Kick-off: desktop robot assembler

Our laboratory builds small walking robots from press-fit metal parts, by hand, under a microscope. It is slow, and half the damage is done by tweezers. We need a desktop robot that assembles them from loose parts. We build our own instruments, one of these a year.

**The work**
- All parts are upright plates 0.254 mm thick and 1.93 mm high. A node is a square of four plates, each 3.53 mm long, crossing 2.64 mm apart. A strut is one plate 4 mm long.
- Nodes sit on a 6 mm grid. Struts join them in pairs 1.6 mm apart, in both directions.
- Slots have 0.1 mm lead-ins, so a part must arrive within 0.1 mm.
- A joint should take about 12 N. Provide 32 N.

**Targets**
- Build area at least 50 × 40 mm between outermost sites; lattices up to 15 mm tall.
- 50 mm/s in the plane, 20 mm/s vertically, half a turn a second; one part placed every 20 s.
- Payload at the tool: 20 g.
- Both kinds of part taken from loose supply, without an operator changing anything between them.
- A magnified view of any site.
- Within 400 × 400 mm of bench and 450 mm high through all travel, leads and stop control aside. Under 10 kg, so one person can carry it.
- 24 V bench supply, about 40 W. An emergency stop at the operator's hand cuts every drive.
- Clean, dry indoor bench.

**Money and making**
Parts and materials under USD 3,000. Our workshop is a research prototyping shop with one technician. There is no budget for moulds or dies, and we have no wire-erosion machine.

# The design

The hard numbers are 32 N and 0.1 mm, and they belong together: the tip may not wander past a slot's lead-in while it pushes. The parts weigh almost nothing, so I size the structure for the push and not for payload.

**Who moves, and what stands still**

I need two directions in the plane, a vertical stroke and a turn, because struts run both ways. A bridge travelling over a fixed bed would have to be driven at both ends to stay square, with a second belt and motor or a cross shaft. I move the bed in Y instead and leave the bridge fixed. That costs depth: a 203 mm bed with 121.5 mm of travel sweeps 324.5 mm, which the 400 mm bench allows. The head travels 159 mm in X, enough for the grid, two feeders and a tool rack.

Two part kinds need two grippers. Two complete heads would mean a second slide and motor on the carriage, so I use one spindle that changes tools.

**A light frame that must not lean**

Floor, deck and sides are 12.7 mm HDPE, about 1.7 kg. The same panels in aluminium would weigh about 5 kg and take an 8 kg machine past 10 kg. But HDPE is soft. The push acts 54.7 mm ahead of the bridge, a moment of 32 × 54.7 = 1.75 N m. A steel bar of 6.35 × 31.75 mm on each upright is about 34 times as stiff as the 12.7 × 50 mm plastic beside it (E·I: 3.6 against 0.11 kN m²). These bars stand on steel base bars, so the bridge's weight has a metal path down to the base. The push's lift and moment pass from bar to bar through bolts and the plastic sides.

The bridge is a steel strip, 52 × 6.35 mm. Taken alone, it twists 0.27 mrad at mid-span under that moment, or 0.024 mm at a tip 89 mm lower. At half the thickness it would be 0.19 mm, beyond the lead-in. An HDPE web behind it adds some stiffness and takes three of the top plate's screws.

**Driving it for the money**

Ball screws on X and Y would be accurate, but two of them with end bearings weigh heavily on USD 3,000. I use 6 mm wide toothed belts on 16-tooth pulleys: 32 mm a turn, so a 0.9° stepper at 1/16 step moves 5 µm. Holding force is 0.44 N m / 5.09 mm = 86 N, and I rate half. The carriage and head, about 1.2 kg, need under 10 N with friction, and so does the bed, about 1.3 kg. At 50 mm/s the motor turns at only 94 rpm. The rails are aluminium with polymer-lined blocks, also for cost. The X belt pulls 26 mm above the upper rail, whose two blocks stand 35 mm apart, so they should not jam.

The bay under the deck is 38.1 mm high and the motor 48 mm long, so the Y motor hangs behind the deck on an aluminium plate. That plate butts against the end of its rebate; clamping friction on HDPE would fade as the plastic creeps.

For Z I choose a stepper with its nut in the rotor and a fixed screw of 1.27 mm lead. It is rated 70 N and stalls at 140 N. The screw stands 42 mm beside the spindle, so pushing 32 N loads the two ball blocks, 64.5 mm apart, with 32 × 42 / 64.5 = 21 N each, far below their rating of 2.84 kN. The motor's bracket has no dowels: it has to float until the nut has found the screw. At stall its front screws see about 180 N each.

The spindle is driven directly by a 28 mm stepper through a beam coupling. A belted motor alongside would be lower, but the height limit doesn't ask for it. The push goes from the tool through a collar into a bush flange and the housing, so the motor's bearings hardly feel it. Even turning under full load would take about 32 N × 0.15 × 4.8 mm = 0.023 N m, against 0.03 rated.

**Holding a quarter-millimetre plate**

Twelve face teeth centre the tool and a pair of magnets holds it up. Parked tools sit in forks on the bed, with a tongue that keeps their angle. Each tool has a steel anvil that pushes and a bronze blade whose two fingers hold. A finger is 0.8 × 0.76 mm; bent 0.22 mm by the part, it presses with 1.9 N. Two fingers at a friction of 0.2 carry 0.76 N, while 20 g needs 0.2 N.

Two 1.6 mm pins on each tool stand over the neighbouring sites. They pass through the nodes there into 1.65 mm holes in the build sheet, and so line up the tool before the parts meet. They reach the sheet up to the second layer of nodes. Longer pins would help higher up but would eat travel clearance, so above that I rely on the axes and the slots' lead-ins.

The sheet has 11 × 9 sites, and a ring of plain pin holes one pitch outside them. Each site is a shallow seat whose corners bite the node slightly, so that it stays when the fingers leave.

Loose parts come from two small vibrating tracks. The struts' trough closes to a V that stands them on edge; the nodes' floor is banked so that they square up along a fence. Both have openings where misplaced parts fall out.

**Making one**

With no moulds, every piece we make comes from sheet, bar or a printer. HDPE and thick acetal are milled, with inside corners of 3 mm radius where a cutter must turn. Most aluminium plates start as laser blanks. Steel bars are ground flat stock, sawn and drilled. Most brackets are filament prints, with bearing and bush seats reamed in line afterwards. The feeder springs are sintered nylon, lying so that the leaves bend along the layers. Crowns and trays need fine detail and are printed in resin. Without wire erosion the gripper blades are laser-cut, so finger width, and with it the force, will vary.

**Leads, assembly, service**

Head leads rise to a tie above the Z plate, loop behind the bridge and run down the right upright. The feeders' ribbon rolls on edge in a trough under the bed. The stop's normally closed contact sits in the 24 V line to the controller.

The steel goes onto the sides first, then the equipped deck, controller, bed and bridge. The carriage and head are built on the bench, and the Z motor goes in last so that its screw cannot bind. The Y motor slides 3 mm in slots and the X idler is drawn by a screw, to tension the belts. Six screws release a worn build sheet.

**Against the brief**

- Build area: met. The outermost sites are 60 × 48 mm apart and within travel, though the rearmost row leaves only 0.8 mm of it. The sheet and the block below have pin holes one pitch outside the outer sites, 13 × 11 in all. Without that ring a pin could land on solid sheet, and parts would fit in every direction only on the inner 9 × 7 sites, 48 × 36 mm.
- Lattice height: met; with the head up, the pins clear 22 mm above the seat floor.
- 32 N: met by calculation for Z drive, spindle and bridge; lined guides, bed, plastic sides and deck to be tested.
- 20 g: met by calculation for a load centred under the tool.
- 0.1 mm: to be tested, and my main worry. The shaft's 0.04 mm play in its bushes lets the tip move about 0.06 mm either way, and the lined blocks add their own clearance. With the bridge's 0.024 mm, under 0.02 mm is left for that clearance, which grows on its way down to the tip; so above the second layer, where no pins guide, I expect a miss. Before release the shaft needs closer bushes, and the blocks' clearance must be worked out at the tip; if it is too much, X and Y need preloaded ball blocks on steel rails. Nothing measures position; the steppers run open loop from home sensors.
- Speeds: X, Y and rotation have enough torque: under 10 N of the 43 N rated, and at most 0.023 of 0.03 N m. Z at 20 mm/s turns its nut at 945 rpm, where force drops; to be tested.
- One part in 20 s: the moves take about 8 s; pressing and tool changes are to be tested.
- Loose supply of both kinds: automatic tool change is provided; feeding is to be tested. Rejects are put back by hand.
- View: a pen microscope 30.5 mm beside the spindle reaches every site; its focus is to be tested. While the tool works the right-hand columns its lens clears the parked tools by only 1.1 mm.
- Space: met, 336 wide, 341 deep over the bed's travel, about 372 high.
- Mass: met on an estimate of 8 kg; to be weighed.
- Power: 24 V × 1.7 A = 41 W estimated; to be measured.
- Stop: met, it cuts all drives and feeders. The shallow screw should hold the head without current; to be tested.
- Cost: not costed, so the USD 3,000 isn't shown to hold; the parts list must be priced before we order. Belts, lined rails, HDPE panels and one head serve it.

design.py (build123d, millimetres) builds the pieces and their assembly, and ends with product, the parts list, where each made piece names the folder of its shop programs. Its other words: bodies: what moves as one, the first standing still; joins: how the copies of a body hold; joints: a tree, each at 0 in the pose drawn; after: joints that move first; stops: copies that meet at the end of a range; couples: gears, screws, belts and cables; followers: pushed along until they touch; cables: drawn only; order: each copy with the way it comes from, and how far; show: about six seconds of the product at work; yearly: how many are made in a year; spec: the ratings, loads, sizes and flows of such a product; drives: what moves each axis; tools: tool points with their payload; unit: two parts of one bought reducer or screw. Part 1 of 4:

FILE: design.py
"""Desktop assembler that presses millimetre-scale parts into robot lattices: bed in Y; head in X, Z and C."""
import math
from functools import cache

from build123d import *


# ---------------------------------------------------------------- standard parts
PITCH = {2: 0.4, 2.5: 0.45, 3: 0.5, 4: 0.7, 5: 0.8}  # ISO metric coarse
CLEAR = {2: 2.2, 2.5: 2.9, 3: 3.4, 4: 4.5, 5: 5.5}
CAP_HEAD = {2: 3.8, 2.5: 4.5, 3: 5.5, 4: 7, 5: 8.5}  # ISO 4762
HEX_KEY = {2: 1.5, 2.5: 2, 3: 2.5, 4: 3, 5: 4}
NUT = {2: (4, 1.6), 3: (5.5, 2.4), 4: (7, 3.2), 5: (8, 4.7)}  # ISO 4032: across flats, height
THIN_NUT_H = 2.2  # ISO 4035 M4
WASHER = {2: (2.2, 5, 0.3), 3: (3.2, 7, 0.5), 4: (4.3, 9, 0.8)}  # ISO 7089
LARGE_WASHER = (3.2, 9, 0.8)  # ISO 7093 M3
CLINCH_D, CLINCH_H, CLINCH_SHANK_D, CLINCH_SHANK_L = 6.3, 1.5, 4.2, 0.9  # self-clinching nut M3
BARREL_NUT_D, BARREL_NUT_L = 10, 10  # cross dowel M5
INSERT_L = {2: 3, 3: 4, 4: 6, 5: 6}  # heat-set inserts, in holes of d + 1
SPOT_D, SPOT_DEEP = 6, 3.35  # counterbore for an M3 cap head
SINK_D, SUNK = 7.4, 0.35  # countersink for ISO 10642 M3, and how far the head lies under the face
LEAD_IN, EDGE = 0.4, 0.3  # chamfers of seats and of small shaft ends

# Miniature guide, size 12
RAIL_W, RAIL_H, RAIL_WAIST, RAIL_PITCH, RAIL_SEAT = 12, 8, 10, 25, 3.5
GUIDE_H, BLOCK_GAP, BLOCK_W, BLOCK_TAP = 13, 3, 27, 3.5
BLOCK_HOLES = [(a, b) for a in (-7.5, 7.5) for b in (-10, 10)]  # along and across the rail
SLIDER_L = 34  # polymer-lined block of X and Y
BALL_BLOCK_L, BALL_BODY_L, WIPER_T = 34.7, 21.7, 1  # recirculating block of Z

# Steppers: flange, length, front cap, rear cap, corner, hole pitch, thread, thread depth, shaft length
XY_MOTOR = (42.3, 48, 8, 9, 4.5, 31, 3, 4.5, 24)  # NEMA 17
Z_MOTOR = (42.3, 32.7, 10.5, 14, 4.5, 31, 3, 4.5, 0)  # NEMA 17, nut in the rotor
Z_MOTOR_RECESS = (14, 2.5)  # in the four corners of its rear cap
C_MOTOR = (28, 32, 6, 8, 2.5, 23, 2.5, 2.5, 20)  # NEMA 11
PILOT_D, PILOT_H, MOTOR_SHAFT_D, SHAFT_FLAT = 22, 2, 5, 2
PILOT_BORE = PILOT_D + 0.1

# GT2 belt drive
BELT_PITCH, BELT_W, BELT_BACK, BELT_LAND, BELT_TOOTH = 2, 6, 0.38, 0.25, 0.7
PULLEY_TEETH, PULLEY_OD, PULLEY_FLANGE_D, PULLEY_FACE, PULLEY_HUB, PULLEY_L = 16, 9.68, 13, 7, 7, 15
PULLEY_R = PULLEY_TEETH * BELT_PITCH / (2 * math.pi)
PULLEY_MID = PULLEY_HUB + PULLEY_FACE / 2
IDLER_L = 9.4
BEARING_BORE, BEARING_D, BEARING_W, BEARING_FLANGE_D, BEARING_FLANGE_T = 3, 7, 3, 8.1, 0.8  # F683ZZ
BEARING_SEAT, JOURNAL_D, IDLER_PIN_SEAT, IDLER_SHAFT_D = BEARING_D - 0.03, BEARING_BORE + 0.004, BEARING_BORE - 0.03, MOTOR_SHAFT_D - 0.02

# Subminiature microswitch, sizes from the line of its two holes
SWITCH_L, SWITCH_T, SWITCH_FOOT, SWITCH_TOP, SWITCH_HOLES = 12.8, 5.8, -1.5, 5, (-3.25, 3.25)
PLUNGER_X, PLUNGER_FREE, PLUNGER_HOME = -1.5, 5.9, 5.25
SWITCH_SETTING = 2  # each switch is slid in slots until it has tripped with the axis on its stop
SWITCH_PLATE_T, X_SETTING_SCREWS, Y_SETTING_SCREWS = 3.04, [(-28, 5.8), (-36, 5.8)], [(-16, 14), (-23, 14)]  # a key reaches X behind the belt, Y through the bed

# ---------------------------------------------------------------- frame (x from the middle, y from the uprights' front)
PANEL, PLATE = 12.7, 6.35  # HDPE sheet; metal plate
HALF = 112.5  # middle to a side's inner face
FRONT, REAR = -175, 50
DECK_TOP, SIDE_TOP = 63.5, 231
DECK_UNDER = DECK_TOP - PANEL
CORNER_R = 3  # inside corners of milled pieces
BASE_BAR_T, BASE_BAR_H = 9.53, 25.4
BASE_BAR_Z = DECK_UNDER - BASE_BAR_H / 2
UPRIGHT_BAR_W = 31.75
UPRIGHT_Y = PLATE + UPRIGHT_BAR_W / 2
BAR_X = HALF - PLATE / 2
BASE_BOLTS = [(UPRIGHT_Y - 46 * i, BASE_BAR_Z) for i in range(4)]
UPRIGHT_BOLTS = [(UPRIGHT_Y, 83 + 45 * i) for i in range(3)]
DOWEL_D, DOWEL_L, DOWELS = 5, 18, [(-163, BASE_BAR_Z), (UPRIGHT_Y, 57)]
DOWEL_SEAT = DOWEL_D - 0.02
DECK_SCREW_Y, FLOOR_SCREW_Y = (-143, -87.5, -32), (-143, -66, 11)
NUT_WALL, NUT_POCKET, NUT_POCKET_DEEP = 8, (13, 16), 10.5
BARREL_NUT_X, BARREL_NUT_SEAT, BARREL_NUT_DEEP = HALF - 12, BARREL_NUT_D - 0.1, (PANEL + BARREL_NUT_L) / 2  # pressed into the deck from below

X_RAIL_Z = (185, 225)
RAIL_L = 2 * HALF
RAIL_HOLES = [RAIL_PITCH * i for i in range(-4, 5)]
BRIDGE_Z, BRIDGE_H = sum(X_RAIL_Z) / 2, X_RAIL_Z[1] - X_RAIL_Z[0] + RAIL_W
STRIP_SCREW_Z = (-6.5, 6.5)
WEB_BOLT_X = [s * (34 + 28.5 * i) for s in (-1, 1) for i in range(3)]
TOP_X, TOP_Z = (-163, 172), SIDE_TOP + PLATE
TOP_WEB_SCREWS = [(x, PLATE + PANEL / 2) for x in (-30, 30, 90)]
TOP_BAR_SCREW_Y = (-8, 8)  # about the bar's middle
X_STOP_X, STOP_SLEEVE_D, STOP_SLEEVE_L = 117.5, 7, 8
SPARE_STOP_D, SPARE_STOP_Z = 3.3, 192.5

X_MOTOR_X, X_IDLER_X, X_BELT_Y, X_BELT_Z = 147, -133, 25, 251
IDLER_BOLTS = [(x, y) for x in (-24, -1) for y in (-15, 15)]  # from the idler's axis
IDLER_FOOT_T, IDLER_BACK, IDLER_BRACKET_H = 4, (-30, -22), 26
FORK_X, FORK_W, FORK_H = (-19, 9), 15, 25.5
IDLER_PIN_L = 24
CLAMP_L, CLAMP_OUT, CLAMP_IN, CLAMP_BELOW, CLAMP_ABOVE = 40, 11, 5, 6.3, 9.7  # from the belt's pitch line
CLAMP_SCREWS = [(-12, -6), (12, -6)]

Y_RAIL_X, Y_RAIL_Y = 57.15, (FRONT + REAR) / 2
NUT_STRIP = (214, 12, 1.9)  # spreads each rail screw's 830 N over the deck at 5 MPa
Y_IDLER_Y, Y_BELT_Z = -165, 71.3
Y_MOTOR_Y = 75
PULLEY_BLOCK_W, PULLEY_BLOCK_D, PULLEY_BLOCK_TOP, PULLEY_BLOCK_FOOT = 33.4, 20, 80, 58.4
PULLEY_BLOCK_BOLT_X = (-23, 23)
WINDOW_W, WINDOW_Z = 18.6, (60.3, 76.3)
MOTOR_PLATE_W, MOTOR_PLATE_Y, TENSION_TRAVEL = 50, (18, 97), 3
MOTOR_PLATE_SCREWS = [(x, y) for x in (-17, 17) for y in (27, 43)]

CONTROLLER_AT, CONTROLLER_SIZE, STANDOFF_L, PCB_T = (34, -14), 102, 10, 1.6
CONTROLLER_HOLES = [(x, y) for x in (-48, 48) for y in (-48, 48)]
MOTOR_TERMINAL_Y, TERMINAL_EDGE, TERMINAL_D, TERMINAL_H = (-27, -9, 9, 27), 50, 7.5, 8.5
POWER_TERMINAL_X, USB_X = 36, 32
REAR_PANEL_X, REAR_PANEL_SIZE, REAR_PANEL_T = -59, (62, 61.5), 1.9
REAR_PANEL_SCREW_X = (-25, 25)
GLAND_AT, FEEDER_FUSE_AT, FUSE_AT, SOCKET_AT = (-10, -9.5), (-10, 9.5), (17, 9.5), (17, -9.5)  # on the rear panel
STOP_AT = (245, FRONT + 34)  # the stop station stands on the table at the operator's right hand
STOP_BOX, STOP_BASE_H, STOP_BOX_H, STOP_WALL, STOP_COLLAR_H, STOP_DEEP = 68, 27, 53, 2.5, 11, 25
CLIP_X, CLIP_Z, CLIP_D, CLIP_REACH = 4, (95, 155), 8, 8.6
LEAD_CLIP_D, LEAD_CLIP_REACH = 5.5, 7
DIMMER_AT, DIMMER_SIZE, DIMMER_SLEEVE = (138, 58, 76), (10, 14, 44), (6, 5)  # hangs in the microscope's lead, under the upper clip
TABLE_PLUG_X, TABLE_PLUG_Y, PLUG_L = 195, (20, 70, 105, 117), 22  # microscope, controller and supply plugs on the table

# ---------------------------------------------------------------- pose
HEAD_X, HEAD_Z, BED_Y = 26, 162, -82.5

# ---------------------------------------------------------------- X carriage (x from the spindle, y from the plate's back, z from its foot)
CARRIAGE_Z, CARRIAGE_X, CARRIAGE_H = 165, (-53.5, 19), 103.5
CARRIAGE_EAR = (30, 12, 35)  # x of its end, z from, z to
X_BLOCKS = [(-35, X_RAIL_Z[0] - CARRIAGE_Z), (-35, X_RAIL_Z[1] - CARRIAGE_Z), (0, X_RAIL_Z[1] - CARRIAGE_Z)]
Z_BLOCK_Z = (19.5, 84)
DATUM_H, LEDGE_D, LEDGE_T = 1.5, 13, 8  # shoulder that lines up both Z blocks; ledge under the Z motor's bracket
CRADLE_R, CRADLE_DEEP = 5, 1.5  # takes the Z stop's sleeve
X_CLAMP_X, ARM_FOOT_Z, ARM_TOP_Z, ARM_SCREWS = -35, 74, 101, [(-45, 82), (-25, 82)]
Z_SCREW_X, Z_SCREW_Y = -42, -30.5
Z_BRACKET_X, Z_BRACKET_D, Z_BRACKET_T, Z_BRACKET_SPOT = (-80, -20.5), 52, 7, 3
Z_BRACKET_SCREWS = [(Z_SCREW_X + x, y) for x in (-7, 7) for y in (-PLATE / 2, LEDGE_D - 3.5)]
HOLDER_X, HOLDER_SCREW_X, HOLDER_FACE_Y, HOLDER_Y, HOLDER_H, HOLDER_HEAD_H = (-79, -64.5), -73.5, -18.8, (-45, -11), 39.5, 14
Z_SWITCH_X, Z_SOCKET_RAISED = -71, 2  # a key passes under the motor's socket to the switch's screws

# ---------------------------------------------------------------- Z slide (x from the spindle, y from the plate's front, z from its foot)
SLIDE_Y = -2 * (GUIDE_H + PLATE)
Z_PLATE_W, Z_PLATE_H, Z_PLATE_CHAMFER = 38.1, 178, 4.5
GUSSET_TIP_X, GUSSET_TOP, GUSSET_ROOT = -77.5, 66.6, 33
Z_RAIL_HOLES = [16 + RAIL_PITCH * i for i in range(7)]
Z_STOP_Z, Z_SLEEVE_D, Z_SLEEVE_L = Z_RAIL_HOLES[5], 6, 16
MOUNT_X, HOUSING_SCREW_Z, C_SCREW_Z, SPARE_HOLE = 12.7, (12, 47), 66.5, (-24.3, 46)
HEAD_DOWEL_D, HEAD_DOWEL_L, HOUSING_DOWELS, C_DOWELS = 3, 8, [(0, 6), (0, 47)], [(-6, 64), (6, 84)]  # set spindle and motor in line
HEAD_DOWEL_SEAT, HEAD_DOWEL_FIT = HEAD_DOWEL_D - 0.02, HEAD_DOWEL_D + 0.03
ANCHOR_L, ANCHOR_D, ANCHOR_H, ANCHOR_SCREW_X = 37, 11, 9, (-13.5, 13.5)
ANCHOR_Z = GUSSET_TOP - ANCHOR_H / 2
LEAD_Y = Z_SCREW_Y - GUIDE_H - SLIDE_Y
LEAD_D, LEAD, LEAD_L, LEAD_END_L = 4.76, 1.27, 105, 12
C_MOTOR_Z, C_BRACKET_FOOT, C_BRACKET_D, C_WALL, C_CHEEK = 96, 60, 31, 3, 2.5
SPINDLE_Y, CROWN_Z = -16, -3
HOUSING_R, HOUSING_FLANGE_X, HOUSING_ARM_X, HOUSING_ARM_Z, HOUSING_L = 8, 17.5, 47.3, 26.7, 35.6
SCOPE_AT, SCOPE_D, SCOPE_L, SCOPE_CAP_D, SCOPE_CAP_L, SCOPE_SCREW_Z = (30.5, -13.5, 3.5), 10.7, 103.5, 12.5, 30.5, 39.5  # clamped 1 over a parked tool's crown, with the anvil on a node of the first layer
LENS_RING = (6.5, 1)

# ---------------------------------------------------------------- spindle and tool (z from the middle of the crown teeth)
CROWN_D, CROWN_BORE, CROWN_TEETH, TOOTH_H = 14.6, 9, 12, 2.3
NOSE_TOP, SHAFT_Z, SHAFT_D, SHAFT_PLAY, SPINDLE_FLAT = 11, (4.5, 75), 6.35, 0.03, 2.7
COLLAR_D, COLLAR_L, END_PLAY = 12.7, 7.1, 0.04  # 1/4 inch set collar
BUSH_D, BUSH_L, BUSH_FLANGE_D, BUSH_FLANGE_T = 9.525, 8, 12.7, 1.6  # 1/4 x 3/8 inch flanged bush
HOUSING_LOW = NOSE_TOP + COLLAR_L + END_PLAY + BUSH_FLANGE_T
HOUSING_HIGH = HOUSING_LOW + HOUSING_L
COLLAR_Z = (NOSE_TOP, HOUSING_HIGH + BUSH_FLANGE_T + END_PLAY)
COUPLING_Z, COUPLING_D, COUPLING_L, COUPLING_SCREW_Z = 64.5, 19, 27, (5, 22)
SET_SCREW_TURN = -20  # flats and set screws, from the front
MAGNET_D, MAGNET_H, MAGNET_SHIM = 6, 3, 0.05  # bonded with the crowns meshed and a shim between, so that the teeth seat first
TOOL_SHOULDER, TOOL_D, TOOL_END = -3.7, 10.5, -19.2
KEY_W, KEY_DEEP, KEY_PLAY = 2, 1.5, 0.1  # keyway in the back of the tool's neck, for the rack fork's tongue
PIN_D, PIN_L, PIN_X, PIN_END = 1.6, 20, 6, -28  # the pins pass through the neighbouring nodes, and enter the sheet before the parts meet, up to the second layer of nodes
ANVIL_D, ANVIL_L, ANVIL_END, ANVIL_SLIT = 4, 12, -22.8, 1.6
ANVIL_SLIT_W, ANVIL_TILT, JAW_TOP = 1.1, 12, ANVIL_SLIT - 0.3  # the slit goes over the jaws at this tilt, so that the anvil swings in under the blade's bridge and bends no finger
BLADE_T, BLADE_W, FINGER_W, BLADE_BRIDGE, BLADE_NOTCH = 0.76, 6.5, 0.8, 2, 2  # laser-cut, not wire-eroded
BLADE_SLOT, FINGER_ROOM, TIP_PLAY = 0.9, 0.4, 0.04
NODE_PAD_H, STRUT_PAD_H, STRUT_NIB, STRUT_TEETH_Y, TOOTH_GAP = 0.9, 1.8, 1.1, (-0.15, -0.7, -1.25), 0.25

# ---------------------------------------------------------------- bed (y from the middle of its blocks, z from its top)
CARRIER_T, CARRIER_RIB_H, CARRIER_RIB_X, CHANNEL_W, CARRIER_Y = 9.55, 3.15, (25.5, 43.4), 37, (-67.5, 83.5)
BED_TOP = DECK_TOP + GUIDE_H + CARRIER_T + PLATE
CHANNEL_ROOF = Y_BELT_Z + CLAMP_ABOVE - (BED_TOP - PLATE)
BED_W, BED_ENDS, BED_R = 142, (-119.5, 83.5), 4
Y_BLOCKS = [(x, y) for y in (-34, 34) for x in (-Y_RAIL_X, Y_RAIL_X)]
Y_CLAMP_Y = -11
BED_SCREWS = [(x, y) for x in (-Y_RAIL_X, Y_RAIL_X) for y in (-35, 77.5)]
TIE_HOLE = (-67, -108)
KEY_HOLE_D = 4.5  # over the Y switch's setting screws
BUILD_Y, BUILD_SIZE, BUILD_H, BUILD_R, SHEET_T = 44.5, (96, 78), 21, 2, 1.5
SHEET_SCREWS = [(x, y) for x in (-43, 43) for y in (-33.5, 0, 33.5)]
BUILD_SCREWS = [(x, y) for x in (-42, 42) for y in (-17, 17)]  # from below
BED_DOWEL_D, BED_DOWEL_L, BED_DOWEL_X = 4, 16, (-34, 34)  # through the bed plate, into carrier and build block
BED_DOWEL_SEAT, BED_DOWEL_FIT = BED_DOWEL_D - 0.02, BED_DOWEL_D + 0.03
GRID, GRID_COUNT, PIN_COUNT, GRID_HOLE, PIN_ROOM_D = 6, (11, 9), (13, 11), 1.65, 2.4  # the pin holes go one pitch past the outer sites, where a tool's outer pin stands
SEAT_W, SEAT_R, SEAT_DEEP, SEAT_LEAD = 3.7, 0.85, 0.9, 0.2  # the corners bite a node's eight edges by 0.035 and hold about 15 N, against the fingers' 1 N
RACK_AT, RACK_L = (56.5, 39.75), 66.5
RACK_PROFILE = [(0, 0), (14.5, 0), (29, 29), (29, 40.5), (16.5, 40.5), (0, 8)]
RACK_RECESS, RACK_RECESS_W, RACK_PITCH = [(-1, 8), (11, 8), (17, 41), (-1, 41)], 14.5, 21
RACK_PLACES, RACK_TOOL_X, RACK_BOSS_X, RACK_BOSS_D, RACK_TOP = (-RACK_PITCH, RACK_PITCH), 7.7, 23, 10, 43.4
RACK_FORK_X, RACK_FORK_W, RACK_FORK_T = (-7, 24), 21, 3  # from the parked tool's axis
TINE_ROOT_X, TINE_SLIT, NUB_R, NUB_CATCH = 18, 1.2, 1.5, 0.35  # the tines let go at about 4 N; the crown holds 9 N sideways

# Vibrating feeder (y from its front end, z from the bed)
FEEDER_X, FEEDER_Y = (-26, 0), -93.5
FEEDER_BASE, FEEDER_BASE_R = (18.5, 92, 7), 7
FEEDER_FIX_Y, COIL_Y, FRAME_SCREW_Y = (12, 84), 40, 61
FRAME_W, FRAME_FOOT_Z, FRAME_END, POST_T, POST_TOP = 10, 12.5, 75.5, 5.4, 36
LEAF_Y, LEAF_T, LEAF_LEAN = (24, 70), 1, 20
BUFFER_Y, BUFFER_W, BUFFER_GAP = 51, 4, 1
TABLE_W, TABLE_Y, TABLE_Z = 14.5, (11, 76.5), (27.5, 32.6)
COIL_D, COIL_L, COIL_GAP = 10, 10, 1
TRAY_W, TRAY_Y, TRAY_T, GUIDE_T, GUIDE_FROM, EAR_X = 17, (8, 77), 3.5, 1.5, 43, 10.5
GUIDE_SCREW_X, GUIDE_SCREW_Y, PICK_Y = 4.3, (47, 73), 65.5
GUIDE_HOLE_D = 2.4  # ISO 273 medium for M2, in trays and guides; under the screws' heads
STRUT_TRACK, NODE_TRACK, NODE_MOUTH, MOUTH_L = 0.4, 3.75, 4, 3
HOPPER_HALF, HOPPER_H, HOPPER_Y = 7, 3.4, (9.5, 37)
# Heights from the track's floor. The struts' V closes until it has stood them on edge: y, keel, half width, rim
STRUT_TROUGH = [(HOPPER_Y[0], 1.5, HOPPER_HALF, 2.8), (19, 1.2, HOPPER_HALF, 3.3), (33, 0.6, 2.7, 3.3), (GUIDE_FROM, 0.2, 1.55, 3.3), (55, 0, STRUT_TRACK / 2 + 0.05, 3.3)]
STRUT_REJECT = ((1.2, 5.5), (31, 38))  # a strut that leans on its end tips out here
# The nodes' floor is banked, so that they square up along one fence: y, fence, floor at the middle, bank
NODE_CHUTE = [(HOPPER_Y[0], -5, 1.5, 8), (24, -NODE_TRACK / 2, 0.7, 8), (36, -NODE_TRACK / 2, 0.35, 8), (GUIDE_FROM, -NODE_TRACK / 2, 0, 0)]
NODE_REJECT, WIPER_Y, WIPER_Z = ((1, HOPPER_HALF), (24, 42)), (24, 36), 2.7  # a second row, and what stands too tall, falls off the ledge
BOARD_SIZE, BOARD_Z, BOARD_HOLE_Y = (17.5, 37), 10, (3, 22)
POST_HOLE_DEEP = INSERT_L[2] + 1  # for the board's inserts
BUS_X, BUS_Y, COIL_PAD_X, COIL_PAD_Y = 5, (4, 6, 8), (2.5, 4.5), 34  # pins of its two bus sockets and of the coil's

# The parts that it places
PART_L, PART_H, PART_T, STRUT_L = 3.53, 1.93, 0.254, 4
NODE_SPAN, STRUT_SPAN = 2.64, 1.6  # a node's four plates cross in their end slots, round an opening of 2.39; struts sit in pairs in the short slots
SLOT_W, SLOT_DEEP, SLOT_LEAD = 0.25, PART_H / 4, 0.1
NODE_TIP, STRUT_TIP = (0, 0), (STRUT_SPAN / 2, GRID / 2)  # from the tool's axis, which always stands over a node, so that the pins meet the grid
FINGER_SPREAD = 0.22  # a part bends each finger so far: 1.9 N, and 1.5 to 2.4 N at the limits of the cut
LATTICE_AT = (-2 * GRID, -GRID)

# ---------------------------------------------------------------- travels, from stop to stop
X_RANGE = (STOP_SLEEVE_D / 2 - X_STOP_X - (HEAD_X + X_BLOCKS[0][0] - SLIDER_L / 2), X_STOP_X - STOP_SLEEVE_D / 2 - (HEAD_X + SLIDER_L / 2))
Y_RANGE = (Y_IDLER_Y + PULLEY_BLOCK_D / 2 - (BED_Y + Y_CLAMP_Y - CLAMP_L / 2), 80)
Z_RANGE = (CARRIAGE_Z + CARRIAGE_H - CRADLE_DEEP - (HEAD_Z + Z_STOP_Z - Z_SLEEVE_D / 2), CARRIAGE_Z + CARRIAGE_H - Z_MOTOR[1] - (HEAD_Z + GUSSET_TOP + THIN_NUT_H))
Y_HOME = BED_Y + Y_CLAMP_Y + CLAMP_L / 2 + Y_RANGE[1]
Y_STOP_AT, Y_SWITCH_AT = (2, Y_HOME + CAP_HEAD[4] / 2), (13, Y_HOME + PLUNGER_HOME)
X_SWITCH_AT = (HEAD_X + X_CLAMP_X - CLAMP_L / 2 + X_RANGE[0] - PLUNGER_HOME, SWITCH_L / 2)
Z_SWITCH_Z = HEAD_Z + GUSSET_TOP + Z_RANGE[1] + PLUNGER_HOME - CARRIAGE_Z
Y_SETTING_AT = [(Y_SWITCH_AT[0] - u, Y_SWITCH_AT[1] - v) for u, v in Y_SETTING_SCREWS]
WIRE_HOLE_D, BED_WIRE_HOLE, SWITCH_WIRE_HOLE = 8, (-19, -143), (34, 24)  # through the deck

# The feeders' ribbon rolls on edge in a trough under the bed, between a clip on the deck and a clip on the carrier
TROUGH_X, TROUGH_W, TROUGH_Y, TROUGH_H, TROUGH_WALL, TROUGH_FLOOR = -27, 30, (-153, -38), 8.7, 1.6, 1.2
LOOP_R, BUS_CLIP_D, BUS_CLIP_REACH, RIBBON_PITCH = 10, 4, 6, 1.27
TROUGH_SCREWS = [(TROUGH_X + LOOP_R - BUS_CLIP_REACH, -125), (TROUGH_X, -43.5)]  # the first also holds the fixed clip
BUS_CLIP_AT = (TROUGH_X - LOOP_R + BUS_CLIP_REACH, -61)
LOOP_Y = BED_Y + BUS_CLIP_AT[1] + 5 + Y_RANGE[1] / 2

UP, DOWN, LEFT, RIGHT, FORE, AFT = (0, 0, 1), (0, 0, -1), (-1, 0, 0), (1, 0, 0), (0, -1, 0), (0, 1, 0)
STANDING = (Align.CENTER, Align.CENTER, Align.MIN)
SIDES = (-1, 1)


# ---------------------------------------------------------------- features
def facing(point, way):
    """A place whose z points along way."""
    return Plane(point, AFT if way[0] else RIGHT, way).location


def block(x, y, z, mode=Mode.ADD):
    with Locations((x[0], y[0], z[0])):
        Box(x[1] - x[0], y[1] - y[0], z[1] - z[0], align=Align.MIN, mode=mode)


def rods(points, way, d, length, mode=Mode.ADD):
    with Locations(*[facing(p, way) for p in points]):
        Cylinder(d / 2, length, align=STANDING, mode=mode)


def holes(points, way, d, depth):
    rods(points, way, d, depth, Mode.SUBTRACT)


def countersinks(points, way, d, mouth):
    with Locations(*[facing(p, way) for p in points]):
        Cone(mouth / 2, d / 2, (mouth - d) / 2, align=STANDING, mode=Mode.SUBTRACT)


def seats(points, way, d, depth):
    """Bores with a lead-in."""
    holes(points, way, d, depth)
    countersinks(points, way, d, d + 2 * LEAD_IN)


def cap_holes(points, way, depth, spot=SPOT_DEEP):
    """Counterbored holes for M3 cap screws."""
    holes(points, way, CLEAR[3], depth)
    holes(points, way, SPOT_D, spot)


def flush_holes(points, way, depth):
    """Countersunk holes for M3 screws."""
    holes(points, way, CLEAR[3], depth)
    countersinks(points, way, CLEAR[3], SINK_D)


def insert_holes(points, way, size):
    holes(points, way, size + 1, INSERT_L[size] + 2)


def about(width, middle=0):
    return middle - width / 2, middle + width / 2


def square(pitch, x=0, y=0):
    return [(x + i * pitch / 2, y + j * pitch / 2) for i in SIDES for j in SIDES]


def level(points, z):
    return [(x, y, z) for x, y in points]


def upright(points, y):
    return [(x, y, z) for x, z in points]


def corners(sketch, *points):
    return [sketch.vertices().sort_by_distance(p)[0] for p in points]


def flared_pocket(wide, long, corner, deep, lead):
    """The room of a round-cornered pocket below z = 0, with its lead-in."""
    with BuildPart() as room:
        with BuildSketch():
            RectangleRounded(wide, long, corner)
        extrude(amount=-deep)
        with BuildSketch():
            RectangleRounded(wide + 2 * lead, long + 2 * lead, corner + lead)
        extrude(amount=-lead, taper=45)
    return room.part


# ---------------------------------------------------------------- frame pieces
def side_panel(hand):
    """L-shaped side, inner face on x = 0; hand is 1 for the right one and -1 for the left."""
    out = (hand, 0, 0)
    with BuildPart() as side:
        with BuildSketch(Plane.YZ) as outline:
            Polygon((FRONT, 0), (REAR, 0), (REAR, SIDE_TOP), (0, SIDE_TOP), (0, DECK_TOP), (FRONT, DECK_TOP), align=None)
            fillet(corners(outline, (0, DECK_TOP)), CORNER_R)
        extrude(amount=hand * PANEL)
        block(about(2 * (BASE_BAR_T - PLATE)), (FRONT, REAR), about(BASE_BAR_H + 0.2, BASE_BAR_Z), Mode.SUBTRACT)
        bolts = BASE_BOLTS + UPRIGHT_BOLTS + [(y, DECK_TOP - PANEL / 2) for y in DECK_SCREW_Y] + [(y, PANEL / 2) for y in FLOOR_SCREW_Y]
        holes([(0, y, z) for y, z in bolts], out, CLEAR[5], PANEL)
        holes([(0, y, z) for y, z in DOWELS], out, DOWEL_D, PANEL)
        holes([(hand * (X_STOP_X - HALF), 0, X_RAIL_Z[hand > 0])], AFT, 4, 21)
        if hand > 0:
            holes([(PANEL / 2, 0, SPARE_STOP_Z)], AFT, SPARE_STOP_D, 10)
            holes([(CLIP_X, REAR, z) for z in CLIP_Z], FORE, 4, 14)
    return side.part


def make_side_right():
    return side_panel(1)


def make_side_left():
    return side_panel(-1)


def shelf(screw_y, deep):
    """Deck or floor blank: holes for the sides' screws, and tapped holes for the rear panel."""
    with BuildPart() as panel:
        block((-HALF, HALF), (FRONT, REAR), (0, PANEL))
        for s in SIDES:
            holes([(s * HALF, y, PANEL / 2) for y in screw_y], (-s, 0, 0), CLEAR[5], deep)
        holes([(REAR_PANEL_X + x, REAR, PANEL / 2) for x in REAR_PANEL_SCREW_X], FORE, 3, 13)
    return panel.part


def make_floor():
    with BuildPart() as floor:
        add(shelf(FLOOR_SCREW_Y, NUT_WALL))
        with BuildSketch(Plane.XY.offset(PANEL)):  # cross-nut pockets
            with Locations(*[(s * (HALF - NUT_WALL - NUT_POCKET[0] / 2), y) for s in SIDES for y in FLOOR_SCREW_Y]):
                RectangleRounded(*NUT_POCKET, CORNER_R)
        extrude(amount=-NUT_POCKET_DEEP, mode=Mode.SUBTRACT)
        with Locations(CONTROLLER_AT):
            flush_holes(level(CONTROLLER_HOLES, 0), UP, PANEL)
    return floor.part


def make_deck():
    with BuildPart() as deck:
        add(shelf(DECK_SCREW_Y, HALF - BARREL_NUT_X + BARREL_NUT_D))
        holes([(s * BARREL_NUT_X, y, 0) for s in SIDES for y in DECK_SCREW_Y], UP, BARREL_NUT_SEAT, BARREL_NUT_DEEP)
        with BuildSketch():  # notches for the pulley block and the upright bars
            with Locations((0, FRONT)):
                RectangleRounded(PULLEY_BLOCK_W + 0.4, 2 * PULLEY_BLOCK_D + 0.4, CORNER_R)
            with Locations((-HALF, UPRIGHT_Y), (HALF, UPRIGHT_Y)):
                RectangleRounded(2 * PLATE + 0.4, UPRIGHT_BAR_W + 2 * CORNER_R, CORNER_R)
        extrude(amount=PANEL, mode=Mode.SUBTRACT)
        with BuildSketch():  # rebate for the motor plate, whose end wall takes the belt's pull
            with Locations((0, REAR)):
                RectangleRounded(MOTOR_PLATE_W + 0.3, 2 * (REAR - MOTOR_PLATE_Y[0]), CORNER_R)
        extrude(amount=PLATE, mode=Mode.SUBTRACT)
        bolts = [(s * Y_RAIL_X, Y_RAIL_Y + y) for s in SIDES for y in RAIL_HOLES] + [(x, Y_IDLER_Y) for x in PULLEY_BLOCK_BOLT_X]
        holes(level(bolts + MOTOR_PLATE_SCREWS, 0), UP, CLEAR[3], PANEL)
        holes([(*Y_STOP_AT, 0)], UP, 4, PANEL)
        holes(level(Y_SETTING_AT + TROUGH_SCREWS, 0), UP, 3, PANEL)
        holes(level([BED_WIRE_HOLE, SWITCH_WIRE_HOLE], 0), UP, WIRE_HOLE_D, PANEL)
    return deck.part


def make_rail_nut_strip():
    with BuildPart() as strip:
        with BuildSketch():
            RectangleRounded(*NUT_STRIP[:2], CORNER_R)
        extrude(amount=NUT_STRIP[2])
        holes([(x, 0, 0) for x in RAIL_HOLES], UP, CLINCH_SHANK_D, NUT_STRIP[2])
    return strip.part


def make_cable_trough():
    with BuildPart() as trough:  # open at the front, where the bed's clip runs out
        block(about(TROUGH_W, TROUGH_X), TROUGH_Y, (0, TROUGH_H))
        fillet(trough.edges().filter_by(Axis.Z).group_by(Axis.Y)[-1], TROUGH_WALL)
        block(about(TROUGH_W - 2 * TROUGH_WALL, TROUGH_X), (TROUGH_Y[0], TROUGH_Y[1] - TROUGH_WALL), (TROUGH_FLOOR, TROUGH_H), Mode.SUBTRACT)
        holes(level(TROUGH_SCREWS, 0), UP, CLEAR[3], TROUGH_FLOOR)
        holes([(*BED_WIRE_HOLE, 0)], UP, WIRE_HOLE_D, TROUGH_FLOOR)
    return trough.part


def make_base_bar():
    with BuildPart() as bar:
        block(about(BASE_BAR_T), (FRONT, REAR), about(BASE_BAR_H))
        holes([(-BASE_BAR_T / 2, y, 0) for y, _ in BASE_BOLTS], RIGHT, CLEAR[5], BASE_BAR_T)
        holes([(-BASE_BAR_T / 2, DOWELS[0][0], 0)], RIGHT, DOWEL_SEAT, BASE_BAR_T)
    return bar.part


def make_upright_bar():
    tall = SIDE_TOP - DECK_UNDER
    with BuildPart() as bar:
        Box(PLATE, UPRIGHT_BAR_W, tall, align=STANDING)
        holes([(-PLATE / 2, 0, z - DECK_UNDER) for _, z in UPRIGHT_BOLTS], RIGHT, CLEAR[5], PLATE)
        holes([(-PLATE / 2, 0, DOWELS[1][1] - DECK_UNDER)], RIGHT, DOWEL_SEAT, PLATE)
        holes([(0, -UPRIGHT_BAR_W / 2, BRIDGE_Z + z - DECK_UNDER) for z in STRIP_SCREW_Z], AFT, 3, 8)
        holes([(0, y, tall) for y in TOP_BAR_SCREW_Y], DOWN, 3, 8)
    return bar.part


def make_bridge_strip():
    with BuildPart() as strip:
        block(about(2 * HALF - 0.2), (0, PLATE), about(BRIDGE_H))
        holes([(x, 0, z - BRIDGE_Z) for z in X_RAIL_Z for x in RAIL_HOLES], AFT, 3, PLATE)
        holes([(s * BAR_X, 0, z) for s in SIDES for z in STRIP_SCREW_Z], AFT, CLEAR[3], PLATE)
        holes([(x, 0, 0) for x in WEB_BOLT_X], AFT, CLEAR[4], PLATE)
    return strip.part


def make_bridge_web():
    with BuildPart() as web:  # behind the strip
        block(about(2 * (HALF - PLATE) - 0.4), (0, PANEL), about(BRIDGE_H))
        holes([(x, 0, 0) for x in WEB_BOLT_X], AFT, CLEAR[4], PANEL)
        holes([(x, PANEL / 2, BRIDGE_H / 2) for x, _ in TOP_WEB_SCREWS], DOWN, 3, 13)
    return web.part


def make_top_plate():
    with BuildPart() as plate:
        block(TOP_X, (0, REAR), (0, PLATE))
        fillet(plate.edges().filter_by(Axis.Z), CORNER_R)
        seats([(X_MOTOR_X, X_BELT_Y, 0)], UP, PILOT_BORE, PLATE)
        bolts = square(XY_MOTOR[5], X_MOTOR_X, X_BELT_Y) + TOP_WEB_SCREWS + [(X_IDLER_X + x, X_BELT_Y + y) for x, y in IDLER_BOLTS]
        holes(level(bolts, 0), UP, CLEAR[3], PLATE)
        flush_holes([(s * BAR_X, UPRIGHT_Y + y, PLATE) for s in SIDES for y in TOP_BAR_SCREW_Y], DOWN, PLATE)
        holes([(X_SWITCH_AT[0] + v, X_SWITCH_AT[1] - u, 0) for u, v in X_SETTING_SCREWS], UP, 3, PLATE)
    return plate.part


def make_y_motor_plate():
    """Butts in the deck's rebate; the motor is drawn back in its slots to tension the belt, and clamps metal on metal."""
    with BuildPart() as plate:
        block(about(MOTOR_PLATE_W), [y - Y_MOTOR_Y for y in MOTOR_PLATE_Y], (0, PLATE))
        fillet(plate.edges().filter_by(Axis.Z), CORNER_R + 1)
        with Locations(facing((0, 0, 0), DOWN)):
            add(flared_pocket(PILOT_BORE, PILOT_BORE + TENSION_TRAVEL, 2 * CORNER_R, PLATE, LEAD_IN), mode=Mode.SUBTRACT)
        holes([(x, y - Y_MOTOR_Y, 0) for x, y in MOTOR_PLATE_SCREWS], UP, CLEAR[3], PLATE)
        with BuildSketch():
            with Locations(*square(XY_MOTOR[5])):
                SlotCenterToCenter(TENSION_TRAVEL, 3.6, rotation=90)
        extrude(amount=PLATE, mode=Mode.SUBTRACT)
    return plate.part


def setting_plate(screws):
    """Carries a home switch; origin between the switch's holes."""
    end, far, back = SWITCH_L / 2, screws[-1][0] - 5, screws[-1][1] + 5.2
    with BuildPart() as plate:
        with BuildSketch() as outline:
            Polygon((end, -3), (end, 3), (-4, 3), (-4, back), (far, back), (far, 0.6), (-end, 0.6), (-end, -3), align=None)
            fillet(outline.vertices(), 1)
            with Locations(*screws):
                SlotCenterToCenter(SWITCH_SETTING, CLEAR[3], rotation=90, mode=Mode.SUBTRACT)
        extrude(amount=SWITCH_PLATE_T)
        holes([(x, 0, 0) for x in SWITCH_HOLES], UP, 2, SWITCH_PLATE_T)
    return plate.part


def make_x_switch_plate():
    return setting_plate(X_SETTING_SCREWS)


def make_y_switch_plate():
    return setting_plate(Y_SETTING_SCREWS)


def make_rear_panel():
    with BuildPart() as panel:
        with BuildSketch():
            RectangleRounded(*REAR_PANEL_SIZE, 2)
            with Locations(*[(x, s * DECK_UNDER / 2) for x in REAR_PANEL_SCREW_X for s in SIDES]):
                Circle(CLEAR[3] / 2, mode=Mode.SUBTRACT)
            with Locations(GLAND_AT, FEEDER_FUSE_AT, FUSE_AT, SOCKET_AT):
                Circle(12.2 / 2, mode=Mode.SUBTRACT)
        extrude(amount=REAR_PANEL_T)
    return panel.part


def make_pulley_block():
    """Carries the Y idler; origin on the idler's axis at the deck's underside."""
    top, low, high = PULLEY_BLOCK_TOP - DECK_UNDER, WINDOW_Z[0] - DECK_UNDER, WINDOW_Z[1] - DECK_UNDER
    with BuildPart() as body:
        Box(PULLEY_BLOCK_W, PULLEY_BLOCK_D, top, align=STANDING)
        chamfer(body.edges().filter_by(Axis.Z).group_by(Axis.Y)[-1], 2)
        block(about(PULLEY_BLOCK_FOOT), about(PULLEY_BLOCK_D), (-PANEL, 0))
        with BuildSketch(Plane.XZ):
            with Locations((0, (low + high) / 2)):
                RectangleRounded(WINDOW_W, high - low, CORNER_R)
        extrude(amount=PULLEY_BLOCK_D, both=True, mode=Mode.SUBTRACT)
        holes([(0, 0, top)], DOWN, BEARING_SEAT, top + PANEL)
        seats([(0, 0, top)], DOWN, BEARING_FLANGE_D + 0.5, BEARING_FLANGE_T)
        seats([(0, 0, -PANEL)], UP, BEARING_FLANGE_D + 0.5, PANEL + low - BEARING_W + BEARING_FLANGE_T)
        holes([(x, 0, 0) for x in PULLEY_BLOCK_BOLT_X], DOWN, CLEAR[3], PANEL)
    return body.part


def make_idler_shaft():
    span = PULLEY_BLOCK_TOP - BEARING_W - WINDOW_Z[0] - 0.1
    with BuildPart() as shaft:
        Cylinder(IDLER_SHAFT_D / 2, span, align=STANDING)
        chamfer(shaft.edges().filter_by(GeomType.CIRCLE), LEAD_IN)
        rods([(0, 0, -BEARING_W)], UP, JOURNAL_D, span + 2 * BEARING_W)
        ends = shaft.edges().filter_by(GeomType.CIRCLE).sort_by(Axis.Z)
        chamfer([ends[0], ends[-1]], EDGE)
        block(about(MOTOR_SHAFT_D), (-MOTOR_SHAFT_D, -SHAFT_FLAT), (1, 6), Mode.SUBTRACT)
    return shaft.part


def make_idler_bracket():
    """Guides the X idler's fork and takes its tension screw; origin under the idler's axis."""
    back, cheek = IDLER_BACK[0], FORK_W / 2 + 3.5
    with BuildPart() as bracket:
        with BuildSketch(Plane.XZ):
            Polygon((back, 0), (10, 0), (10, 3), (back + 10, IDLER_BRACKET_H), (back, IDLER_BRACKET_H), align=None)
        extrude(amount=cheek, both=True)
        block((back, 3), about(38), (0, IDLER_FOOT_T))
        block((IDLER_BACK[1], 10), about(FORK_W + 0.6), (0, IDLER_BRACKET_H), Mode.SUBTRACT)
        holes(level(IDLER_BOLTS, 0), UP, CLEAR[3], IDLER_FOOT_T)
        holes([(back, 0, X_BELT_Z - TOP_Z)], RIGHT, CLEAR[4], 10)
        holes([(back, 0, X_BELT_Z - TOP_Z)], RIGHT, CAP_HEAD[4] + 0.8, SPOT_DEEP)
    return bracket.part


def make_idler_fork():
    mid = X_BELT_Z - TOP_Z
    with BuildPart() as fork:
        block(FORK_X, about(FORK_W), (0, FORK_H))
        block((-8, FORK_X[1]), about(FORK_W), about(IDLER_L + 0.4, mid), Mode.SUBTRACT)
        chamfer(fork.edges().filter_by(Axis.Y).group_by(Axis.X)[-1], LEAD_IN)
        seats([(0, 0, FORK_H)], DOWN, IDLER_PIN_SEAT, FORK_H)
        holes([(FORK_X[0], 0, mid)], RIGHT, 5, 9.5)
    return fork.part


def make_belt_clamp():
    """Both belt ends lie in its toothed slot; origin on the pitch line, x along the belt."""
    floor = -BELT_W / 2 - 0.3
    with BuildPart() as clamp:
        block(about(CLAMP_L), (-CLAMP_OUT, CLAMP_IN), (-CLAMP_BELOW, CLAMP_ABOVE))
        with BuildSketch(Plane.XY.offset(floor)):
            with Locations((0, (BELT_LAND - BELT_BACK) / 2)):
                Rectangle(CLAMP_L, BELT_BACK + BELT_LAND + 0.1)
            with GridLocations(BELT_PITCH, 0, CLAMP_L // BELT_PITCH, 1):
                Trapezoid(1.4, BELT_LAND + BELT_TOOTH + 0.1, 72, align=(Align.CENTER, Align.MIN))
        extrude(amount=CLAMP_ABOVE - floor, mode=Mode.SUBTRACT)
        insert_holes(level(CLAMP_SCREWS, CLAMP_ABOVE), DOWN, 3)
    return clamp.part


# ---------------------------------------------------------------- X carriage pieces
X_BLOCK_SCREWS = [(x + a, z + b) for x, z in X_BLOCKS for a, b in BLOCK_HOLES]
Z_BLOCK_SCREWS = [(b, z + a) for z in Z_BLOCK_Z for a, b in BLOCK_HOLES]
X_CLAMP_AT = (X_CLAMP_X, X_BELT_Y - PULLEY_R + GUIDE_H, X_BELT_Z - CARRIAGE_Z)


def make_carriage_plate():
    (left, right), (ear, low, high) = CARRIAGE_X, CARRIAGE_EAR
    with BuildPart() as plate:
        with BuildSketch(Plane.XZ.offset(-LEDGE_D)) as outline:
            Polygon((left, 0), (right, 0), (right, low), (ear, low), (ear, high), (right, high), (right, CARRIAGE_H), (left, CARRIAGE_H), align=None)
            fillet(corners(outline, (left, 0)), 6)
            fillet(corners(outline, (right, 0), (ear, low), (ear, high), (right, CARRIAGE_H)), CORNER_R + 0.5)
            fillet(corners(outline, (right, low), (right, high)), CRADLE_R)
            with Locations((0, CARRIAGE_H - CRADLE_DEEP + CRADLE_R)):
                Circle(CRADLE_R, mode=Mode.SUBTRACT)
        extrude(amount=LEDGE_D + PLATE + DATUM_H)
        block((left, ear), (0, LEDGE_D), (0, CARRIAGE_H - LEDGE_T), Mode.SUBTRACT)
        block((left, BLOCK_W / 2), (-PLATE - DATUM_H, -PLATE), (0, CARRIAGE_H), Mode.SUBTRACT)
        cap_holes(upright(X_BLOCK_SCREWS + ARM_SCREWS, -PLATE), AFT, PLATE)
        cap_holes(upright(Z_BLOCK_SCREWS, 0), FORE, PLATE)
        holes(level(Z_BRACKET_SCREWS, CARRIAGE_H), DOWN, 3, 9)
    return plate.part


def make_belt_arm():
    x, y, z = X_CLAMP_AT
    with BuildPart() as arm:  # reaches over the top plate to the belt clamp
        block(about(CLAMP_L), (0, y - CLAMP_OUT - 0.3), (0, ARM_TOP_Z - ARM_FOOT_Z))
        block(about(CLAMP_L), (0, y + CLAMP_IN), (z + CLAMP_ABOVE - ARM_FOOT_Z, ARM_TOP_Z - ARM_FOOT_Z))
        block(about(CLAMP_L), (0, LEDGE_D + 0.4), (CARRIAGE_H - LEDGE_T - 0.4 - ARM_FOOT_Z, ARM_TOP_Z - ARM_FOOT_Z), Mode.SUBTRACT)
        insert_holes([(u - x, 0, w - ARM_FOOT_Z) for u, w in ARM_SCREWS], AFT, 3)
        holes([(u, y + v, ARM_TOP_Z - ARM_FOOT_Z) for u, v in CLAMP_SCREWS], DOWN, CLEAR[3], 6)
    return arm.part


def make_z_motor_bracket():
    """Has no dowels: it floats on its screws until the motor's nut has found the lead screw."""
    with BuildPart() as bracket:
        block(Z_BRACKET_X, (-Z_BRACKET_D, LEDGE_D), (0, Z_BRACKET_T))
        fillet(bracket.edges().filter_by(Axis.Z), 1)
        seats([(Z_SCREW_X, Z_SCREW_Y, 0)], UP, PILOT_BORE, Z_BRACKET_T)
        cap_holes(level(square(Z_MOTOR[5], Z_SCREW_X, Z_SCREW_Y), Z_BRACKET_T), DOWN, Z_BRACKET_T, Z_BRACKET_SPOT)
        holes(level(Z_BRACKET_SCREWS, 0), UP, CLEAR[3], Z_BRACKET_T)
        holes([(HOLDER_SCREW_X, Z_SCREW_Y, 0)], UP, CLEAR[4], Z_BRACKET_T)
    return bracket.part


def make_switch_holder():
    """Hangs under the Z motor's bracket, with the home switch and the motor's connector; origin at its screw."""
    x = [u - HOLDER_SCREW_X for u in HOLDER_X]
    front, face, back = (y - Z_SCREW_Y for y in (HOLDER_Y[0], HOLDER_FACE_Y, HOLDER_Y[1]))
    with BuildPart() as holder:
        block(x, (front, back), (-HOLDER_HEAD_H, 0))
        block(x, (face, back), (-HOLDER_H, 0))
        insert_holes([(0, 0, 0)], DOWN, 4)
        with BuildSketch(Plane.XZ.offset(-back)):
            with Locations(*[(Z_SWITCH_X - HOLDER_SCREW_X + u, Z_SWITCH_Z - CARRIAGE_H) for u in SWITCH_HOLES]):
                SlotCenterToCenter(SWITCH_SETTING, 2.4, rotation=90)
        extrude(amount=back - face, mode=Mode.SUBTRACT)
    return holder.part


# ---------------------------------------------------------------- Z slide pieces
def make_z_plate():
    w, h, c = Z_PLATE_W / 2, Z_PLATE_H, Z_PLATE_CHAMFER
    with BuildPart() as plate:
        with BuildSketch(Plane.XZ) as outline:
            Polygon((c - w, 0), (w - c, 0), (w, c), (w, h - c), (w - c, h), (c - w, h), (-w, h - c),
                    (-w, GUSSET_TOP), (GUSSET_TIP_X, GUSSET_TOP), (GUSSET_TIP_X, GUSSET_TOP - 2), (-w, GUSSET_ROOT), (-w, c), align=None)
            fillet(corners(outline, (-w, GUSSET_TOP), (-w, GUSSET_ROOT)), CORNER_R + 0.5)
        extrude(amount=-PLATE)
        holes([(0, 0, z) for z in Z_RAIL_HOLES] + [(Z_SCREW_X + x, 0, ANCHOR_Z) for x in ANCHOR_SCREW_X], AFT, 3, PLATE)
        holes(upright([(s * MOUNT_X, z) for s in SIDES for z in (*HOUSING_SCREW_Z, C_SCREW_Z)] + [SPARE_HOLE], 0), AFT, 4, PLATE)
        holes(upright(HOUSING_DOWELS + C_DOWELS, 0), AFT, HEAD_DOWEL_SEAT, PLATE)
    return plate.part


def make_screw_anchor():
    with BuildPart() as anchor:
        block(about(ANCHOR_L), (-ANCHOR_D, 0), about(ANCHOR_H))
        holes([(x, 0, 0) for x in ANCHOR_SCREW_X], FORE, CLEAR[3], ANCHOR_D)
        holes([(0, LEAD_Y, ANCHOR_H / 2)], DOWN, 4, ANCHOR_H)
        holes([(0, -ANCHOR_D, 0)], AFT, 3, ANCHOR_D + LEAD_Y)
    return anchor.part

def make_c_bracket():
    """Carries the spindle's motor; origin on the Z plate, level with the motor's flange."""
    foot, screws = C_BRACKET_FOOT - C_MOTOR_Z, square(C_MOTOR[5], 0, SPINDLE_Y)
    with BuildPart() as bracket:
        with BuildSketch(Plane.YZ):
            Polygon((0, foot), (0, 0), (-C_BRACKET_D, 0), (-C_BRACKET_D, -6), (-5, foot), align=None)
        extrude(amount=Z_PLATE_W / 2, both=True)
        block(about(Z_PLATE_W - 2 * C_CHEEK), (-C_BRACKET_D, -C_WALL), (foot, -C_WALL), Mode.SUBTRACT)
        seats([(0, SPINDLE_Y, 0)], DOWN, PILOT_D + 0.3, C_WALL)
        holes(level(screws, 0), DOWN, CLEAR[2.5], C_WALL)
        holes(level(screws, -C_WALL), DOWN, CAP_HEAD[2.5] + 0.9, 12)  # room for the rear screws' heads
        holes([(s * MOUNT_X, 0, C_SCREW_Z - C_MOTOR_Z) for s in SIDES], FORE, CLEAR[4], C_WALL)
        holes([(x, 0, z - C_MOTOR_Z) for x, z in C_DOWELS], FORE, HEAD_DOWEL_FIT, C_WALL)
        holes([(Z_PLATE_W / 2, -5, -20)], LEFT, 3, C_CHEEK)  # way for the index sensor's lead
    return bracket.part


def make_spindle_housing():
    low, high, front = CROWN_Z + HOUSING_LOW, CROWN_Z + HOUSING_HIGH, SPINDLE_Y - HOUSING_R
    flange, c, room = HOUSING_FLANGE_X, Z_PLATE_CHAMFER, CROWN_D / 2 + 0.9
    with BuildPart() as housing:
        with BuildSketch(Plane.XZ):
            Polygon((-HOUSING_R, 0), (flange - c, 0), (flange, c), (flange, HOUSING_ARM_Z - c), (flange + c, HOUSING_ARM_Z),
                    (HOUSING_ARM_X, HOUSING_ARM_Z), (HOUSING_ARM_X, high), (-HOUSING_R, high), align=None)
        extrude(amount=-front)
        fillet(housing.edges().filter_by(Axis.Z).group_by(Axis.X)[-1], 5)
        fillet(housing.edges().filter_by(Axis.Z).group_by(Axis.X)[0].sort_by(Axis.Y)[0], HOUSING_R)
        with BuildSketch():  # recess round the lower collar and the crown nose
            with Locations((0, SPINDLE_Y)):
                Circle(room)
                Polygon((room, 0), (0, 6), (-9, 6), (-9, -9), (room, -9), align=None)
        extrude(amount=low, mode=Mode.SUBTRACT)
        seats([(0, SPINDLE_Y, high)], DOWN, BUSH_D, HOUSING_L)
        countersinks([(0, SPINDLE_Y, low)], UP, BUSH_D, BUSH_D + 2 * LEAD_IN)
        seats([(*SCOPE_AT[:2], high)], DOWN, SCOPE_D + 0.3, high)
        holes([(HOUSING_ARM_X, SCOPE_AT[1], SCOPE_SCREW_Z)], LEFT, 6, HOUSING_ARM_X - SCOPE_AT[0])
        holes([(MOUNT_X, 0, z) for z in HOUSING_SCREW_Z], FORE, CLEAR[4], -front)
        holes(upright(HOUSING_DOWELS, 0), FORE, HEAD_DOWEL_FIT, C_WALL + 2)
    return housing.part


# ---------------------------------------------------------------- spindle and tools
SHAFT_FLATS = [(SHAFT_Z[0], COLLAR_Z[0] + COLLAR_L - 1), (COLLAR_Z[1] + 1, SHAFT_Z[1])]


def make_spindle_shaft():
    with BuildPart() as shaft:
        rods([(0, 0, SHAFT_Z[0])], UP, SHAFT_D - SHAFT_PLAY, SHAFT_Z[1] - SHAFT_Z[0])
        chamfer(shaft.edges().filter_by(GeomType.CIRCLE), LEAD_IN)
        for span in SHAFT_FLATS:
            block(about(SHAFT_D), (-SHAFT_D, -SPINDLE_FLAT), span, Mode.SUBTRACT)
    return shaft.part


def crown(length, way, turn):
    """A barrel from z = 0 along way, whose end carries face teeth; their flanks run to a point on the axis."""
    reach = CROWN_D / 2 + 1
    half, rise = reach * math.tan(math.pi / CROWN_TEETH), TOOTH_H * reach / CROWN_D
    with BuildPart() as gap:
        for k in (0.4, 1):
            with BuildSketch(Plane.YZ.offset(k * reach)):
                Polygon((0, way * k * rise), (-k * half, -way * k * rise), (-k * half, -way * 2 * rise), (k * half, -way * 2 * rise), (k * half, -way * k * rise), align=None)
        loft(ruled=True)
    tip = 0.28 * TOOTH_H  # the crests are cut back to a land
    with BuildPart() as barrel:
        rods([(0, 0, -way * tip)], (0, 0, way), CROWN_D, length + tip)
        holes([(0, 0, -way * tip)], (0, 0, way), CROWN_BORE, tip + TOOTH_H / 2)
        with PolarLocations(0, CROWN_TEETH, turn):
            add(gap.part, mode=Mode.SUBTRACT)
        holes([(0, 0, 0)], (0, 0, way), MAGNET_D + 0.2, MAGNET_H + 0.25)
    return barrel.part


def make_crown_nose():
    with BuildPart() as nose:
        add(crown(NOSE_TOP, 1, 0))
        chamfer(nose.edges().sort_by(Axis.Z)[-1], LEAD_IN)
        with BuildSketch(Plane.XY.offset(SHAFT_Z[0]).rotated((0, 0, SET_SCREW_TURN))):  # D-bore for the shaft
            Circle(SHAFT_D / 2 + 0.05)
            with Locations((0, -SPINDLE_FLAT - 0.05)):
                Rectangle(SHAFT_D, 1, align=(Align.CENTER, Align.MAX), mode=Mode.SUBTRACT)
        extrude(amount=NOSE_TOP, mode=Mode.SUBTRACT)
        countersinks([(0, 0, NOSE_TOP)], DOWN, SHAFT_D - 1, SHAFT_D + 2 * LEAD_IN)
    return nose.part


def tool_barrel(x, y):
    """Crown, keyway, pin saddles and the socket of a tip at x, y.

    The pins are bonded last, standing in the build sheet while the fingers hold a seated part: so the grip is true to the grid."""
    anvil_top, pin_top = ANVIL_END + ANVIL_L, PIN_END + PIN_L
    with BuildPart() as body:
        add(crown(-TOOL_SHOULDER, -1, 180 / CROWN_TEETH))
        rods([(0, 0, TOOL_END)], UP, TOOL_D, TOOL_SHOULDER - TOOL_END)
        block(about(KEY_W + 2 * KEY_PLAY), (TOOL_D / 2 - KEY_DEEP, TOOL_D / 2), (pin_top, TOOL_SHOULDER), Mode.SUBTRACT)
        block(about(2 * PIN_X - 0.6), about(3), (TOOL_END, pin_top))  # saddles for the pins
        if y:
            block(about(BLADE_W + 3, x), (0, y + ANVIL_D / 2 + 1.3), (TOOL_END, pin_top))
        holes([(s * PIN_X, 0, PIN_END) for s in SIDES], UP, PIN_D + 0.2, PIN_L)
        seats([(x, y, TOOL_END)], UP, ANVIL_D + 2 * TIP_PLAY, anvil_top - TOOL_END)
        block(about(BLADE_W + 2 * FINGER_ROOM, x), about(BLADE_SLOT, y), (TOOL_END, anvil_top - BLADE_NOTCH), Mode.SUBTRACT)
        block(about(BLADE_W + 4 * TIP_PLAY, x), about(BLADE_SLOT, y), (TOOL_END, anvil_top + BLADE_BRIDGE), Mode.SUBTRACT)
    return body.part


def make_tool_body():
    return tool_barrel(*NODE_TIP)


def make_strut_tool_body():
    return tool_barrel(*STRUT_TIP)


def make_tool_anvil():
    with BuildPart() as anvil:
        Cylinder(ANVIL_D / 2, ANVIL_L, align=STANDING)
        chamfer(anvil.edges().filter_by(GeomType.CIRCLE), EDGE)
        block(about(ANVIL_D + 1), about(ANVIL_SLIT_W), (0, ANVIL_SLIT), Mode.SUBTRACT)  # guides the fingers' ends
    return anvil.part


def spring_fingers(left, right):
    """Two fingers that end in these jaws; y = 0 is the anvil's face. The bridge's notch sits on the anvil, and only the bridge is bonded."""
    w, inner, notch = BLADE_W / 2, BLADE_W / 2 - FINGER_W, ANVIL_D / 2 + TIP_PLAY
    top, root, arm = ANVIL_L + BLADE_BRIDGE, ANVIL_L - BLADE_NOTCH, JAW_TOP
    halves = [[(s * x, y) for x, y in [(notch, ANVIL_L), (notch, root), (inner, root), (inner, arm), (jaw[0][0], arm), *jaw, (w, top)]] for s, jaw in zip(SIDES, (left, right))]
    with BuildPart() as blade:
        with BuildSketch():
            Polygon(*halves[0][::-1], *halves[1], align=None)
        extrude(amount=BLADE_T)
    return blade.part


def make_gripper_blade():
    """Its pads pinch two sides of a node, between the pairs of struts, and end above the build sheet when the node is in its seat."""
    pad, w = (NODE_SPAN + PART_T) / 2 - FINGER_SPREAD, BLADE_W / 2
    jaw = [(pad, 0.5 - NODE_PAD_H), (pad + 0.4, -NODE_PAD_H), (w - 0.5, -NODE_PAD_H), (w, 0.5 - NODE_PAD_H)]
    return spring_fingers(jaw, jaw)


def make_strut_gripper_blade():
    """One tooth lies between two, and all reach past the middle: so a strut bends the fingers by more than half its thickness. The nibs pass its twin."""
    crest = PART_T / 2 - FINGER_SPREAD
    valley, (upper, middle, lower) = TOOTH_GAP - crest, STRUT_TEETH_Y
    nib = [(STRUT_NIB - 0.2, -STRUT_PAD_H), (STRUT_NIB, lower), (STRUT_NIB, 0.2), (BLADE_W / 2, 0.2)]
    return spring_fingers([(crest, upper), (valley, middle), (crest, lower), (valley, -STRUT_PAD_H), *nib],
                          [(valley, upper), (crest, middle), (valley, lower), (valley, -STRUT_PAD_H), *nib])


# ---------------------------------------------------------------- bed pieces
Y_BLOCK_SCREWS = [(x + b, y + a) for x, y in Y_BLOCKS for a, b in BLOCK_HOLES]
Y_CLAMP_SCREWS = [(PULLEY_R - v, Y_CLAMP_Y + u) for u, v in CLAMP_SCREWS]
RACK_SCREWS = [(RACK_TOOL_X, y) for y in RACK_PLACES]
KEY_HOLES = [(x, y - BED_Y - Y_RANGE[1]) for x, y in Y_SETTING_AT]
BED_DOWELS = [(x, BUILD_Y) for x in BED_DOWEL_X]
CARRIER_SPOT = 4.55
